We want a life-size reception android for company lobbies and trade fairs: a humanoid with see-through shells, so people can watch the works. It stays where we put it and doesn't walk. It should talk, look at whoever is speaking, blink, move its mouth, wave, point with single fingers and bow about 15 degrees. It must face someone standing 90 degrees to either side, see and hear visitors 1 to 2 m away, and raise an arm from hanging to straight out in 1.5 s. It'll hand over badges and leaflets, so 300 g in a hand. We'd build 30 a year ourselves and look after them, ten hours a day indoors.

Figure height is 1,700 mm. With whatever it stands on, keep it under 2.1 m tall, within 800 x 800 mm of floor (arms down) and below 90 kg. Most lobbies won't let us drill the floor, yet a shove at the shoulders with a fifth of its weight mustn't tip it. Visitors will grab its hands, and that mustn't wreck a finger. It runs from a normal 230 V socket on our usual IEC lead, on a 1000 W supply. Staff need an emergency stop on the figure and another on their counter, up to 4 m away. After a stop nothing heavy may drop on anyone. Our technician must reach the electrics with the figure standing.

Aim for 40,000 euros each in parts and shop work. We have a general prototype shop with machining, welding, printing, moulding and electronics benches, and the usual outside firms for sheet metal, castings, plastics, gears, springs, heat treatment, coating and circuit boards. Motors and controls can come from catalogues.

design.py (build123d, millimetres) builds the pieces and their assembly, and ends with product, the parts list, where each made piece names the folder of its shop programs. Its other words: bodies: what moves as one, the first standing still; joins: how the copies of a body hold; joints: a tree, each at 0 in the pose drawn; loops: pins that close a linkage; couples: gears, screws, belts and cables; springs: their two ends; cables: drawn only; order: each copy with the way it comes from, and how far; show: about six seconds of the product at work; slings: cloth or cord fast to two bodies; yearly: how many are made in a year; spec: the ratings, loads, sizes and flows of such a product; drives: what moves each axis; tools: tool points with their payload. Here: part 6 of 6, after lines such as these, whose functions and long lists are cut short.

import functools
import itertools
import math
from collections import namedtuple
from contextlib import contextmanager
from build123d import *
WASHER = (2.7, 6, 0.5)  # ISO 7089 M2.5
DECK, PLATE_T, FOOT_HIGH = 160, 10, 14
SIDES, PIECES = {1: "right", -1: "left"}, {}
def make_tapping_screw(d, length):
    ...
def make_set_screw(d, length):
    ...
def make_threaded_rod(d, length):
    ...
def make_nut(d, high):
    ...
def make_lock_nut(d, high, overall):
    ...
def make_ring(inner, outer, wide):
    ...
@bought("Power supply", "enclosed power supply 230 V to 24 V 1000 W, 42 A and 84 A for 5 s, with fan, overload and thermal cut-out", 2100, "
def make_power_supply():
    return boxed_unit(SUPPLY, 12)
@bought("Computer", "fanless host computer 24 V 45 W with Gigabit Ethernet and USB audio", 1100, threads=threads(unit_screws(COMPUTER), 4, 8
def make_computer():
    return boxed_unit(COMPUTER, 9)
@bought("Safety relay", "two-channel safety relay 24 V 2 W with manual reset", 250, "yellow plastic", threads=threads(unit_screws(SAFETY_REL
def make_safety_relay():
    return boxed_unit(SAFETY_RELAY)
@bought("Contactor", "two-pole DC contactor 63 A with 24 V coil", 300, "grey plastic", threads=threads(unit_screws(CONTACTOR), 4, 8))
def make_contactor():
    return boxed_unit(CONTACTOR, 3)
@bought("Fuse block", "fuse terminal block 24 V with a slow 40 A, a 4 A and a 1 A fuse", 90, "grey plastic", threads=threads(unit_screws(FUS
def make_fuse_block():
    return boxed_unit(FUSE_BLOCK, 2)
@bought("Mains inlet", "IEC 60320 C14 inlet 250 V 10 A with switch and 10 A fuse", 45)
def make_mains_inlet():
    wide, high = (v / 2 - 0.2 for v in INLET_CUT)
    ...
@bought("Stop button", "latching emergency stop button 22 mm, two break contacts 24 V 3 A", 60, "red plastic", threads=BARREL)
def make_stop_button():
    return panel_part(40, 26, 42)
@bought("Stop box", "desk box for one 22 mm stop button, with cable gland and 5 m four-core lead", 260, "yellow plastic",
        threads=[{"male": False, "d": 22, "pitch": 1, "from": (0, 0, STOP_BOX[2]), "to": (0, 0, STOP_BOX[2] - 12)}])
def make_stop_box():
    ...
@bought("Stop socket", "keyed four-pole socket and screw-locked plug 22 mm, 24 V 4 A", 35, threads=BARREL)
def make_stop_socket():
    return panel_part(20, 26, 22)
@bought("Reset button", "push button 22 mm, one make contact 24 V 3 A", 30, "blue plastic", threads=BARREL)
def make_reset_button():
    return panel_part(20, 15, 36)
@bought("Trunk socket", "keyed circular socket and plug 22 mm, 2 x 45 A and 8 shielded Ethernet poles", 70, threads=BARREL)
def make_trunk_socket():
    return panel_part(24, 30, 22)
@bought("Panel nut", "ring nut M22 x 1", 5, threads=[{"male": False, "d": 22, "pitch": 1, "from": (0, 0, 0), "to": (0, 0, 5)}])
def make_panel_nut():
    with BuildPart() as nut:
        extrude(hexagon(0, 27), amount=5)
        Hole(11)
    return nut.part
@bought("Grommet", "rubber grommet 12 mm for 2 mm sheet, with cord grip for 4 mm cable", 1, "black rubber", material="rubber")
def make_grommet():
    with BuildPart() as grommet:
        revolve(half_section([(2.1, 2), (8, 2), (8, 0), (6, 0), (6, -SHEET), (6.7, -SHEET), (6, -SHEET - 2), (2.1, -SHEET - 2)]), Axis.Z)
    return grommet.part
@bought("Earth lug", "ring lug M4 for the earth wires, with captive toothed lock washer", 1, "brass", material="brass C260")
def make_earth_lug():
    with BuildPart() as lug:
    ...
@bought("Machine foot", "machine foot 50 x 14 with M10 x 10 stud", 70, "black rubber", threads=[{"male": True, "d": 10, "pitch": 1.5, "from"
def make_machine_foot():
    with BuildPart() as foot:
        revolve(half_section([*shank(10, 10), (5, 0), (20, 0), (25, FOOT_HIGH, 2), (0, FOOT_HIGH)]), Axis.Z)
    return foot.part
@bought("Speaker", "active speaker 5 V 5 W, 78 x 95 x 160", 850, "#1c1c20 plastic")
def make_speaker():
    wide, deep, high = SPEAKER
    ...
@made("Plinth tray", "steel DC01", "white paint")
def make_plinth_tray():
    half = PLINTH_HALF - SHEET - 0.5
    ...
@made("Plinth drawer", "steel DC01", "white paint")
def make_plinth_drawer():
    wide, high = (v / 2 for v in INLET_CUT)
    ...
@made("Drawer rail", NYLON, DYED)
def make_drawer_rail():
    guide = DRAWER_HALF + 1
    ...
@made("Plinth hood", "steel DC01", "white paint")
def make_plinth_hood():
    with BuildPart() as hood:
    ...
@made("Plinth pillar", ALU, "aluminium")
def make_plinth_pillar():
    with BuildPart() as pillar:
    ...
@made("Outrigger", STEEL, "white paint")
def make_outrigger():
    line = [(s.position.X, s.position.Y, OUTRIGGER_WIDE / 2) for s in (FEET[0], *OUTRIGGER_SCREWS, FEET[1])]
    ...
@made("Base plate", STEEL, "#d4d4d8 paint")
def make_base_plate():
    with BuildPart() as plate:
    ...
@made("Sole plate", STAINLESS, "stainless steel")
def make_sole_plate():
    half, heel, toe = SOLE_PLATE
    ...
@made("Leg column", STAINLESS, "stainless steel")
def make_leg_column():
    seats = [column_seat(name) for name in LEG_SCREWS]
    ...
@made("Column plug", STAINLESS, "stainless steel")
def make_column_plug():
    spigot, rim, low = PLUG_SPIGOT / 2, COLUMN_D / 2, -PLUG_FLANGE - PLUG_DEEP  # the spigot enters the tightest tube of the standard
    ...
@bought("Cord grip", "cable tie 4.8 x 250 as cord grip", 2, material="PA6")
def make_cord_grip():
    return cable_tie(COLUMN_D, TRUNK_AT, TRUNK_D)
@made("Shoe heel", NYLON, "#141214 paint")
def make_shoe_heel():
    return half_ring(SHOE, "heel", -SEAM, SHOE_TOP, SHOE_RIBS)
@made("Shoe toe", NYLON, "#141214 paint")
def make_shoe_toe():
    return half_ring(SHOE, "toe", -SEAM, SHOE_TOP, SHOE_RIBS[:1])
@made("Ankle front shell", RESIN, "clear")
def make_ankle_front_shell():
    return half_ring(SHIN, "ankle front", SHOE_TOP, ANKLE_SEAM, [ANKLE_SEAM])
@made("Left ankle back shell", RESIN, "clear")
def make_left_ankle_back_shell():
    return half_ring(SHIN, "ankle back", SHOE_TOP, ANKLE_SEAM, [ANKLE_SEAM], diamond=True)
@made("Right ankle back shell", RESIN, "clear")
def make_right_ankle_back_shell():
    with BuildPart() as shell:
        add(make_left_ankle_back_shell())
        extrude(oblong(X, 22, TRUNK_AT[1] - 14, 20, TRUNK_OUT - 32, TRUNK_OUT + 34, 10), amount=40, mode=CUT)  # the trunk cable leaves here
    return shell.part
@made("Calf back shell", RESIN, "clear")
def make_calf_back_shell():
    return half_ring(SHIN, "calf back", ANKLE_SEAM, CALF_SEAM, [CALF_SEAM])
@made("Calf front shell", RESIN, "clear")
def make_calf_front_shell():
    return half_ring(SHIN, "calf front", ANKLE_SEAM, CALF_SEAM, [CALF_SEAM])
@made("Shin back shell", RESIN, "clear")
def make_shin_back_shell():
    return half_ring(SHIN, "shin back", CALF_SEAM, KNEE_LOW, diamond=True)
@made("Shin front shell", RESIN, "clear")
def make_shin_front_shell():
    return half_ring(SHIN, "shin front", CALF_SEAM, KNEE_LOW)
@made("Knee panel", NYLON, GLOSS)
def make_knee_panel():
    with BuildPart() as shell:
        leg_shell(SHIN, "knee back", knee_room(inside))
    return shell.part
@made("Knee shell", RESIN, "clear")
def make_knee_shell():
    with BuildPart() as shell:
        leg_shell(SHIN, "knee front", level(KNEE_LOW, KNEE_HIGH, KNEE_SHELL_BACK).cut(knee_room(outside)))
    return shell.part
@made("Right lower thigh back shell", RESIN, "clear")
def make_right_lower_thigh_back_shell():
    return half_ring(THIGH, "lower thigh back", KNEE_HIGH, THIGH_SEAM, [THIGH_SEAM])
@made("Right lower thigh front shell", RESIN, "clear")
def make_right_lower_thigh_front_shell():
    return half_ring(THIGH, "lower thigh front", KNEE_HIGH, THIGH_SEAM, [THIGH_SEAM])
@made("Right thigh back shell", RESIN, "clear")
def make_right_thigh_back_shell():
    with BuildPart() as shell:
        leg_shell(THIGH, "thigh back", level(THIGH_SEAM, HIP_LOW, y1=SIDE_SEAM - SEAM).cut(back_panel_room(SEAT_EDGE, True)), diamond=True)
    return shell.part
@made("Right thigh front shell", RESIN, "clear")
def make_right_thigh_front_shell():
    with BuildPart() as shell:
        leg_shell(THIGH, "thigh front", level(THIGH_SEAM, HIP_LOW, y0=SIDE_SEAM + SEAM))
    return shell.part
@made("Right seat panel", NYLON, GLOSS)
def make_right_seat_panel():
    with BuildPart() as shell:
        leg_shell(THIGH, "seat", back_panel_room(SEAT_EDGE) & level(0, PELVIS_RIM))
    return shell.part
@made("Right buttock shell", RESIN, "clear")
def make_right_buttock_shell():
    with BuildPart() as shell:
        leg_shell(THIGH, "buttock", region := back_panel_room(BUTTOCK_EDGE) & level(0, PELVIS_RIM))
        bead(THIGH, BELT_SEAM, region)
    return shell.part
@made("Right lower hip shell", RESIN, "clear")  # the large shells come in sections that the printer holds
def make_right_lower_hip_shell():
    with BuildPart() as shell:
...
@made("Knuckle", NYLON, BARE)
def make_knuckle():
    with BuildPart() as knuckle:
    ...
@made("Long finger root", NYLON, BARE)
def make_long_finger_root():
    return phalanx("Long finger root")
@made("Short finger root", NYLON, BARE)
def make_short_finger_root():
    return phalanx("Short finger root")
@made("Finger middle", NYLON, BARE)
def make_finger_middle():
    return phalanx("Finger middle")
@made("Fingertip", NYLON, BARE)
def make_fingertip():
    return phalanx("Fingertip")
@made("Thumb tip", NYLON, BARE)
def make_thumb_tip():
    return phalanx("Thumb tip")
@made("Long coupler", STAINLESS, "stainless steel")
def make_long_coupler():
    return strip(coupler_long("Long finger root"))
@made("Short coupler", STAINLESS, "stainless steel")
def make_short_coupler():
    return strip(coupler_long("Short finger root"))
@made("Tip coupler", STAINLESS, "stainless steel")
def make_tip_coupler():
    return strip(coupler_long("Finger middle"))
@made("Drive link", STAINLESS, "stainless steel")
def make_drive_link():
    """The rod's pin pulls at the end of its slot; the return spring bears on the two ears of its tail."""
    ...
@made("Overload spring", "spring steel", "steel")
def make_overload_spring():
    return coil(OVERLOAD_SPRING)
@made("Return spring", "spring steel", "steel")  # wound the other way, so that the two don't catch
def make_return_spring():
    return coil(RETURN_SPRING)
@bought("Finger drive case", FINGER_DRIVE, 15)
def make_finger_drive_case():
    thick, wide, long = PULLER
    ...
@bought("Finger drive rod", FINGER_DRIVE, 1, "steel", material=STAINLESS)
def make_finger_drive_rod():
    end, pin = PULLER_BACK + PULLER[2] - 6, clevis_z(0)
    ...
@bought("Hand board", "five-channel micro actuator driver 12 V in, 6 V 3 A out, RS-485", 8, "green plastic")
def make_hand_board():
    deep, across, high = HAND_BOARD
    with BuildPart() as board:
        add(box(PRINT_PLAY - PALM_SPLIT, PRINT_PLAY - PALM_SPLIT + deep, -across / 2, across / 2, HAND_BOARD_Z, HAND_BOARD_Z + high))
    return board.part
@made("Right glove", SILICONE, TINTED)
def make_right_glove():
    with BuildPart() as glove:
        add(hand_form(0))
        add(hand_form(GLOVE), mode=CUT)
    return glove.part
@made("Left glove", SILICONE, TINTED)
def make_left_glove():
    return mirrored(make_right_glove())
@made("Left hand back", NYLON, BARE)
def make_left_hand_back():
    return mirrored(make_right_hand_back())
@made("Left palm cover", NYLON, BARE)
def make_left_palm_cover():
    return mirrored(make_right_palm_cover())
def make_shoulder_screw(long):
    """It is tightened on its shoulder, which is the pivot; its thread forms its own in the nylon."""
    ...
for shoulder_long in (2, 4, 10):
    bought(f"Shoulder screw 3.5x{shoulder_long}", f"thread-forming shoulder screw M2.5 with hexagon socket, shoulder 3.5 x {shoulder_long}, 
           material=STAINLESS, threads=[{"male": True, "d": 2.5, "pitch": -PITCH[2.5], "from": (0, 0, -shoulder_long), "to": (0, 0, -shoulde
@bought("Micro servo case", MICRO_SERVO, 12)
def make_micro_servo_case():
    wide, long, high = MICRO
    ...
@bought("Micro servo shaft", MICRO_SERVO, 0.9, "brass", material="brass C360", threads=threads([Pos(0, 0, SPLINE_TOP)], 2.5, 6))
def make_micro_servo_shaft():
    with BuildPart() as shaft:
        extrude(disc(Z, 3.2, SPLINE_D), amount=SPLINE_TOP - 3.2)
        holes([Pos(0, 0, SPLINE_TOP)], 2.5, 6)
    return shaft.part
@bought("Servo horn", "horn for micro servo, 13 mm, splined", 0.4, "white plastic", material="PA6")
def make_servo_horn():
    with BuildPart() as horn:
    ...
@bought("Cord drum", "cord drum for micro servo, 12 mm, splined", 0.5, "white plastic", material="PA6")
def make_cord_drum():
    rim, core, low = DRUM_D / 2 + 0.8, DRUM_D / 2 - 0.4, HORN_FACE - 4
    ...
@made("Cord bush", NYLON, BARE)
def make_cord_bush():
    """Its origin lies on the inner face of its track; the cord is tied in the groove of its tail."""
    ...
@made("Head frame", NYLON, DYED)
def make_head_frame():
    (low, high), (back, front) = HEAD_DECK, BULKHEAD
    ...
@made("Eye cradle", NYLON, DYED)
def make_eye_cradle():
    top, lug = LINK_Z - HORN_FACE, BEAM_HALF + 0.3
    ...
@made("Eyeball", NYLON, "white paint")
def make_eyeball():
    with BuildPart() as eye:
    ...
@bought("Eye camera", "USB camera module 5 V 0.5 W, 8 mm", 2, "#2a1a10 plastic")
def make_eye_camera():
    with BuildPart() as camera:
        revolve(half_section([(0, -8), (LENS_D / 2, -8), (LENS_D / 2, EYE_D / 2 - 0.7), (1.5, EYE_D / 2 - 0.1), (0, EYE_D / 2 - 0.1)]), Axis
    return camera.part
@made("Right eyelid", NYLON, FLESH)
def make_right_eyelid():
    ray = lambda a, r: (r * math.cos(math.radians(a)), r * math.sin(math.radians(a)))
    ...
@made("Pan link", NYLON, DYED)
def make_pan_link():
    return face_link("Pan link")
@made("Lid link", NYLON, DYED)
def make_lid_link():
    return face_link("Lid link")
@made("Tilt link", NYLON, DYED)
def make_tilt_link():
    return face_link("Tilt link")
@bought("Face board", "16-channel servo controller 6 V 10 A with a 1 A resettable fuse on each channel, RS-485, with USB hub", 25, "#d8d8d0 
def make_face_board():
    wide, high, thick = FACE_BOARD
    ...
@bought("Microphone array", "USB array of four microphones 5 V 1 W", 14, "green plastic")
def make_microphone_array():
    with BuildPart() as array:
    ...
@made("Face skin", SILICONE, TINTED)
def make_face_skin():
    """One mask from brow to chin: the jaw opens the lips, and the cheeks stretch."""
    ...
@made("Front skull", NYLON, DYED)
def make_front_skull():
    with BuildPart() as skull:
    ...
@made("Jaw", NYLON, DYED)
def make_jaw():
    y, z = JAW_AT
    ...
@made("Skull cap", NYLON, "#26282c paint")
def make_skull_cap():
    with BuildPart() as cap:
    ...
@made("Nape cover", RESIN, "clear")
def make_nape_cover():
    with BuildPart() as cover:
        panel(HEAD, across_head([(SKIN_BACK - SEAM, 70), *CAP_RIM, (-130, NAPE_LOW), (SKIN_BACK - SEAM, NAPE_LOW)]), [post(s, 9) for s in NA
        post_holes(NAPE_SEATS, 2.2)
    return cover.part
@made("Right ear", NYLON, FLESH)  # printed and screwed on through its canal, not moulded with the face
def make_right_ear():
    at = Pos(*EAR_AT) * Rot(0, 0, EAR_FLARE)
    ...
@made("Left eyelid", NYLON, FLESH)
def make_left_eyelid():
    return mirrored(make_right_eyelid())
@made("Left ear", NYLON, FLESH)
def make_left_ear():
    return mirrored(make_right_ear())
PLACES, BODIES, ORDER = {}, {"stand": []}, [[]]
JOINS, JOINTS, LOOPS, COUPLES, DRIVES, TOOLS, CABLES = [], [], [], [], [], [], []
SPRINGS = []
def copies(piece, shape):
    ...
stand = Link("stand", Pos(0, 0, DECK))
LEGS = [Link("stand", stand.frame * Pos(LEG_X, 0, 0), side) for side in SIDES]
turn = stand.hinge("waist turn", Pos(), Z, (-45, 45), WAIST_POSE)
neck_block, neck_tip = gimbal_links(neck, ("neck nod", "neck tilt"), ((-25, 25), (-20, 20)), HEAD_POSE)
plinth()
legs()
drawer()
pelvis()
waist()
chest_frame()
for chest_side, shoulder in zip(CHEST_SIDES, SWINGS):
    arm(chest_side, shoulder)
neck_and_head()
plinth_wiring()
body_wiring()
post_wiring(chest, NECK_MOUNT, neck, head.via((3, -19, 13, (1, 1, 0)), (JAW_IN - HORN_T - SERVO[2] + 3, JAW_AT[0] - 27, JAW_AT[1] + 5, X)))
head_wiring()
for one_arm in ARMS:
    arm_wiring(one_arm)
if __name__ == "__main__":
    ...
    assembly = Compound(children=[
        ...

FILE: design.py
        *copies("Lock nut M6", make_lock_nut(6, 5.2, 7)),  # Lock nut M6
        *copies("Nut M3", make_nut(3, 2.4)),  # Nut M3
        *copies("Nut M4", make_nut(4, 3.2)),  # Nut M4
        *copies("Push rod M3x55", make_threaded_rod(3, 55)),  # Push rod M3x55
        *copies("Push rod M3x100", make_threaded_rod(3, 100)),  # Push rod M3x100
        *copies("Set screw M4x5", make_set_screw(4, 5)),  # Set screw M4x5
        *copies("Set screw M4x6", make_set_screw(4, 6)),  # Set screw M4x6
        *copies("Shoulder screw 3.5x2", make_shoulder_screw(2)),  # Shoulder screw 3.5x2
        *copies("Shoulder screw 3.5x4", make_shoulder_screw(4)),  # Shoulder screw 3.5x4
        *copies("Shoulder screw 3.5x10", make_shoulder_screw(10)),  # Shoulder screw 3.5x10
        *copies("Tapping screw 2.2x6.5", make_tapping_screw(2.2, 6.5)),  # Tapping screw 2.2x6.5
        *copies("Tapping screw 2.2x9.5", make_tapping_screw(2.2, 9.5)),  # Tapping screw 2.2x9.5
        *copies("Tapping screw 2.2x13", make_tapping_screw(2.2, 13)),  # Tapping screw 2.2x13
        *copies("Tapping screw 2.9x9.5", make_tapping_screw(2.9, 9.5)),  # Tapping screw 2.9x9.5
        *copies("Washer M2.5", make_ring(*WASHER)),  # Washer M2.5
    ])

def fingers(side, angle, names=("index", "middle", "ring", "little")):
    return {f"{side} {name}": angle for name in names}


def pair(name, angle):
    return {f"{side} {name}": angle for side in SIDES.values()}


# It turns to a visitor, waves with the right hand while it speaks, points the way with the left, and bows.
GESTURES = [
    {"move": {"waist turn": 24, "waist bend": 0, "waist lean": 0, "neck turn": 20, "neck nod": 4, "neck tilt": 3, **pair("wrist tilt", 0), "left wrist bend": 0,
              **{f"left {name}": 0 for name in ("shoulder swing", "shoulder lift", "arm twist", "elbow", "forearm twist", "thumb")}, "right thumb": 0, **fingers("right", 0), **fingers("left", 0),
              **pair("eye pan", 15), **pair("inner brow", 60), **pair("outer brow", 60), **pair("mouth corner", 70),
              "right shoulder lift": 66, "right shoulder swing": 10, "right arm twist": -75, "right elbow": 75, "right forearm twist": 55, "right wrist bend": -15}, "seconds": 1.3},
    {"move": {"right elbow": 50, "right wrist tilt": 15, "jaw": 14, "neck tilt": 10, **pair("upper lip", 50)}, "seconds": 0.5},
    {"move": {"right elbow": 90, "right wrist tilt": -15, "jaw": 2, **pair("eyelid", 42)}, "seconds": 0.5},
    {"move": {"right elbow": 55, "right wrist tilt": 10, "jaw": 12, **pair("eyelid", 0)}, "seconds": 0.5},
    {"move": {"waist turn": 40, "waist lean": -6, "neck turn": 45, "neck tilt": 0, "jaw": 0, "right shoulder lift": 8, "right arm twist": 0, "right elbow": 40, "right forearm twist": 0,
              "right wrist tilt": 0, **fingers("right", 35), "right thumb": 15, "left shoulder swing": 55, "left shoulder lift": 15, "left arm twist": -25, "left elbow": 35,
              "left forearm twist": -50, "left wrist bend": 10, "left wrist tilt": 10, **fingers("left", 70, ("middle", "ring", "little")), "left index": 5, "left thumb": 10}, "seconds": 1.4},
    {"move": {"waist turn": 14, "waist lean": 0, "waist bend": 14, "neck turn": 10, "neck nod": -15, "eye tilt": -12, **pair("eye pan", 0), **pair("shoulder swing", 20), **pair("elbow", 45),
              "left arm twist": 0, "left forearm twist": 0, **fingers("left", 20)}, "seconds": 1.2},
    {"move": {"waist bend": 0, "neck nod": 0, "eye tilt": 0}, "seconds": 0.7},
]
POSES = itertools.accumulate((gesture["move"] for gesture in GESTURES), lambda held, move: held | move)

product = {
    "name": "Reception humanoid with clear shells",
    "yearly": 30,
    "pieces": PIECES,
    "bodies": BODIES,
    "joins": JOINS,
    "joints": JOINTS,
    "loops": LOOPS,
    "couples": COUPLES,
    "springs": SPRINGS,
    "slings": [["Face skin-1", neck_tip.name, "jaw"]],  # the mask is a soft sheet, buttoned to skull and jaw; it stretches between them
    "drives": DRIVES,
    "tools": TOOLS,
    # 230 V   inlet with switch and 10 A fuse to the power supply; its earth goes to the drawer's stud,
    #         and from there to the supply, the tray's stud, and the screw that joins hood and base plate
    # 24 V    42 A from the supply, 84 A for 5 s; all loads at their rating ask 41 A, all drivers at their peak 72 A
    #         Always on, by the fuse block: 4 A computer (speakers by USB, 5 V 2 A), 1 A safety relay
    # Stop    the button on the drawer and the one in the desk box, in series on both channels, and the reset button, to the safety relay,
    #         whose output holds the contactor; the contactor breaks both poles of the figure's 24 V, the shoulder brakes close
    #         and the waist's screws lock; the forearms sink against their shorted windings. Every axis reads its place absolutely at restart
    # 24 V    slow 40 A fuse, contactor, trunk (2 x 6 mm2 and Ethernet), ring lugs on the distribution board, and from its fuses, on 2.5 mm2:
    #         20 A  waist driver (3 x 8 A): waist motor with its encoder, both struts with their stroke sensors and limit switches
    #         20 A  each shoulder driver (2 x 8 A): swing and lift modules, each by a 7.5 mm hybrid lead and plug for motor, brake and encoders;
    #               on to the arm driver (2 x 4 A): twist and elbow modules with their encoders
    #         10 A  converter;  2 A  motion controller, with chest camera and the head's USB
    # 12 V    8 A from each arm driver, on 0.75 mm2: junction block, forearm module, two wrist servos, hand board (6 V 3 A: five finger drives)
    # 12 V    8 A from the converter, by the controller's bus port, on 0.75 mm2: neck module, two neck servos and the jaw's servo
    # 6 V     10 A from the converter: face board, with 1 A to each of 13 micro servos; its hub takes both eye cameras and the microphones
    # Data    Ethernet in the trunk joins the computer to the motion controller, and carries commands, pictures and sound.
    #         CAN from the controller, by the board, to the waist, shoulder and arm drivers; RS-485, a twisted pair in each 12 V lead,
    #         from each arm driver's gateway to forearm module, wrist servos and hand board, and from the controller to neck, jaw and face board
    "cables": CABLES,
    "order": ORDER[0],
    "show": [{"move": pose, "seconds": gesture["seconds"]} for pose, gesture in zip(POSES, GESTURES)],
    "spec": {"grams": 75000, "volts": 230, "watts": 1000, "size": [None, None, DECK + 1700]},
}
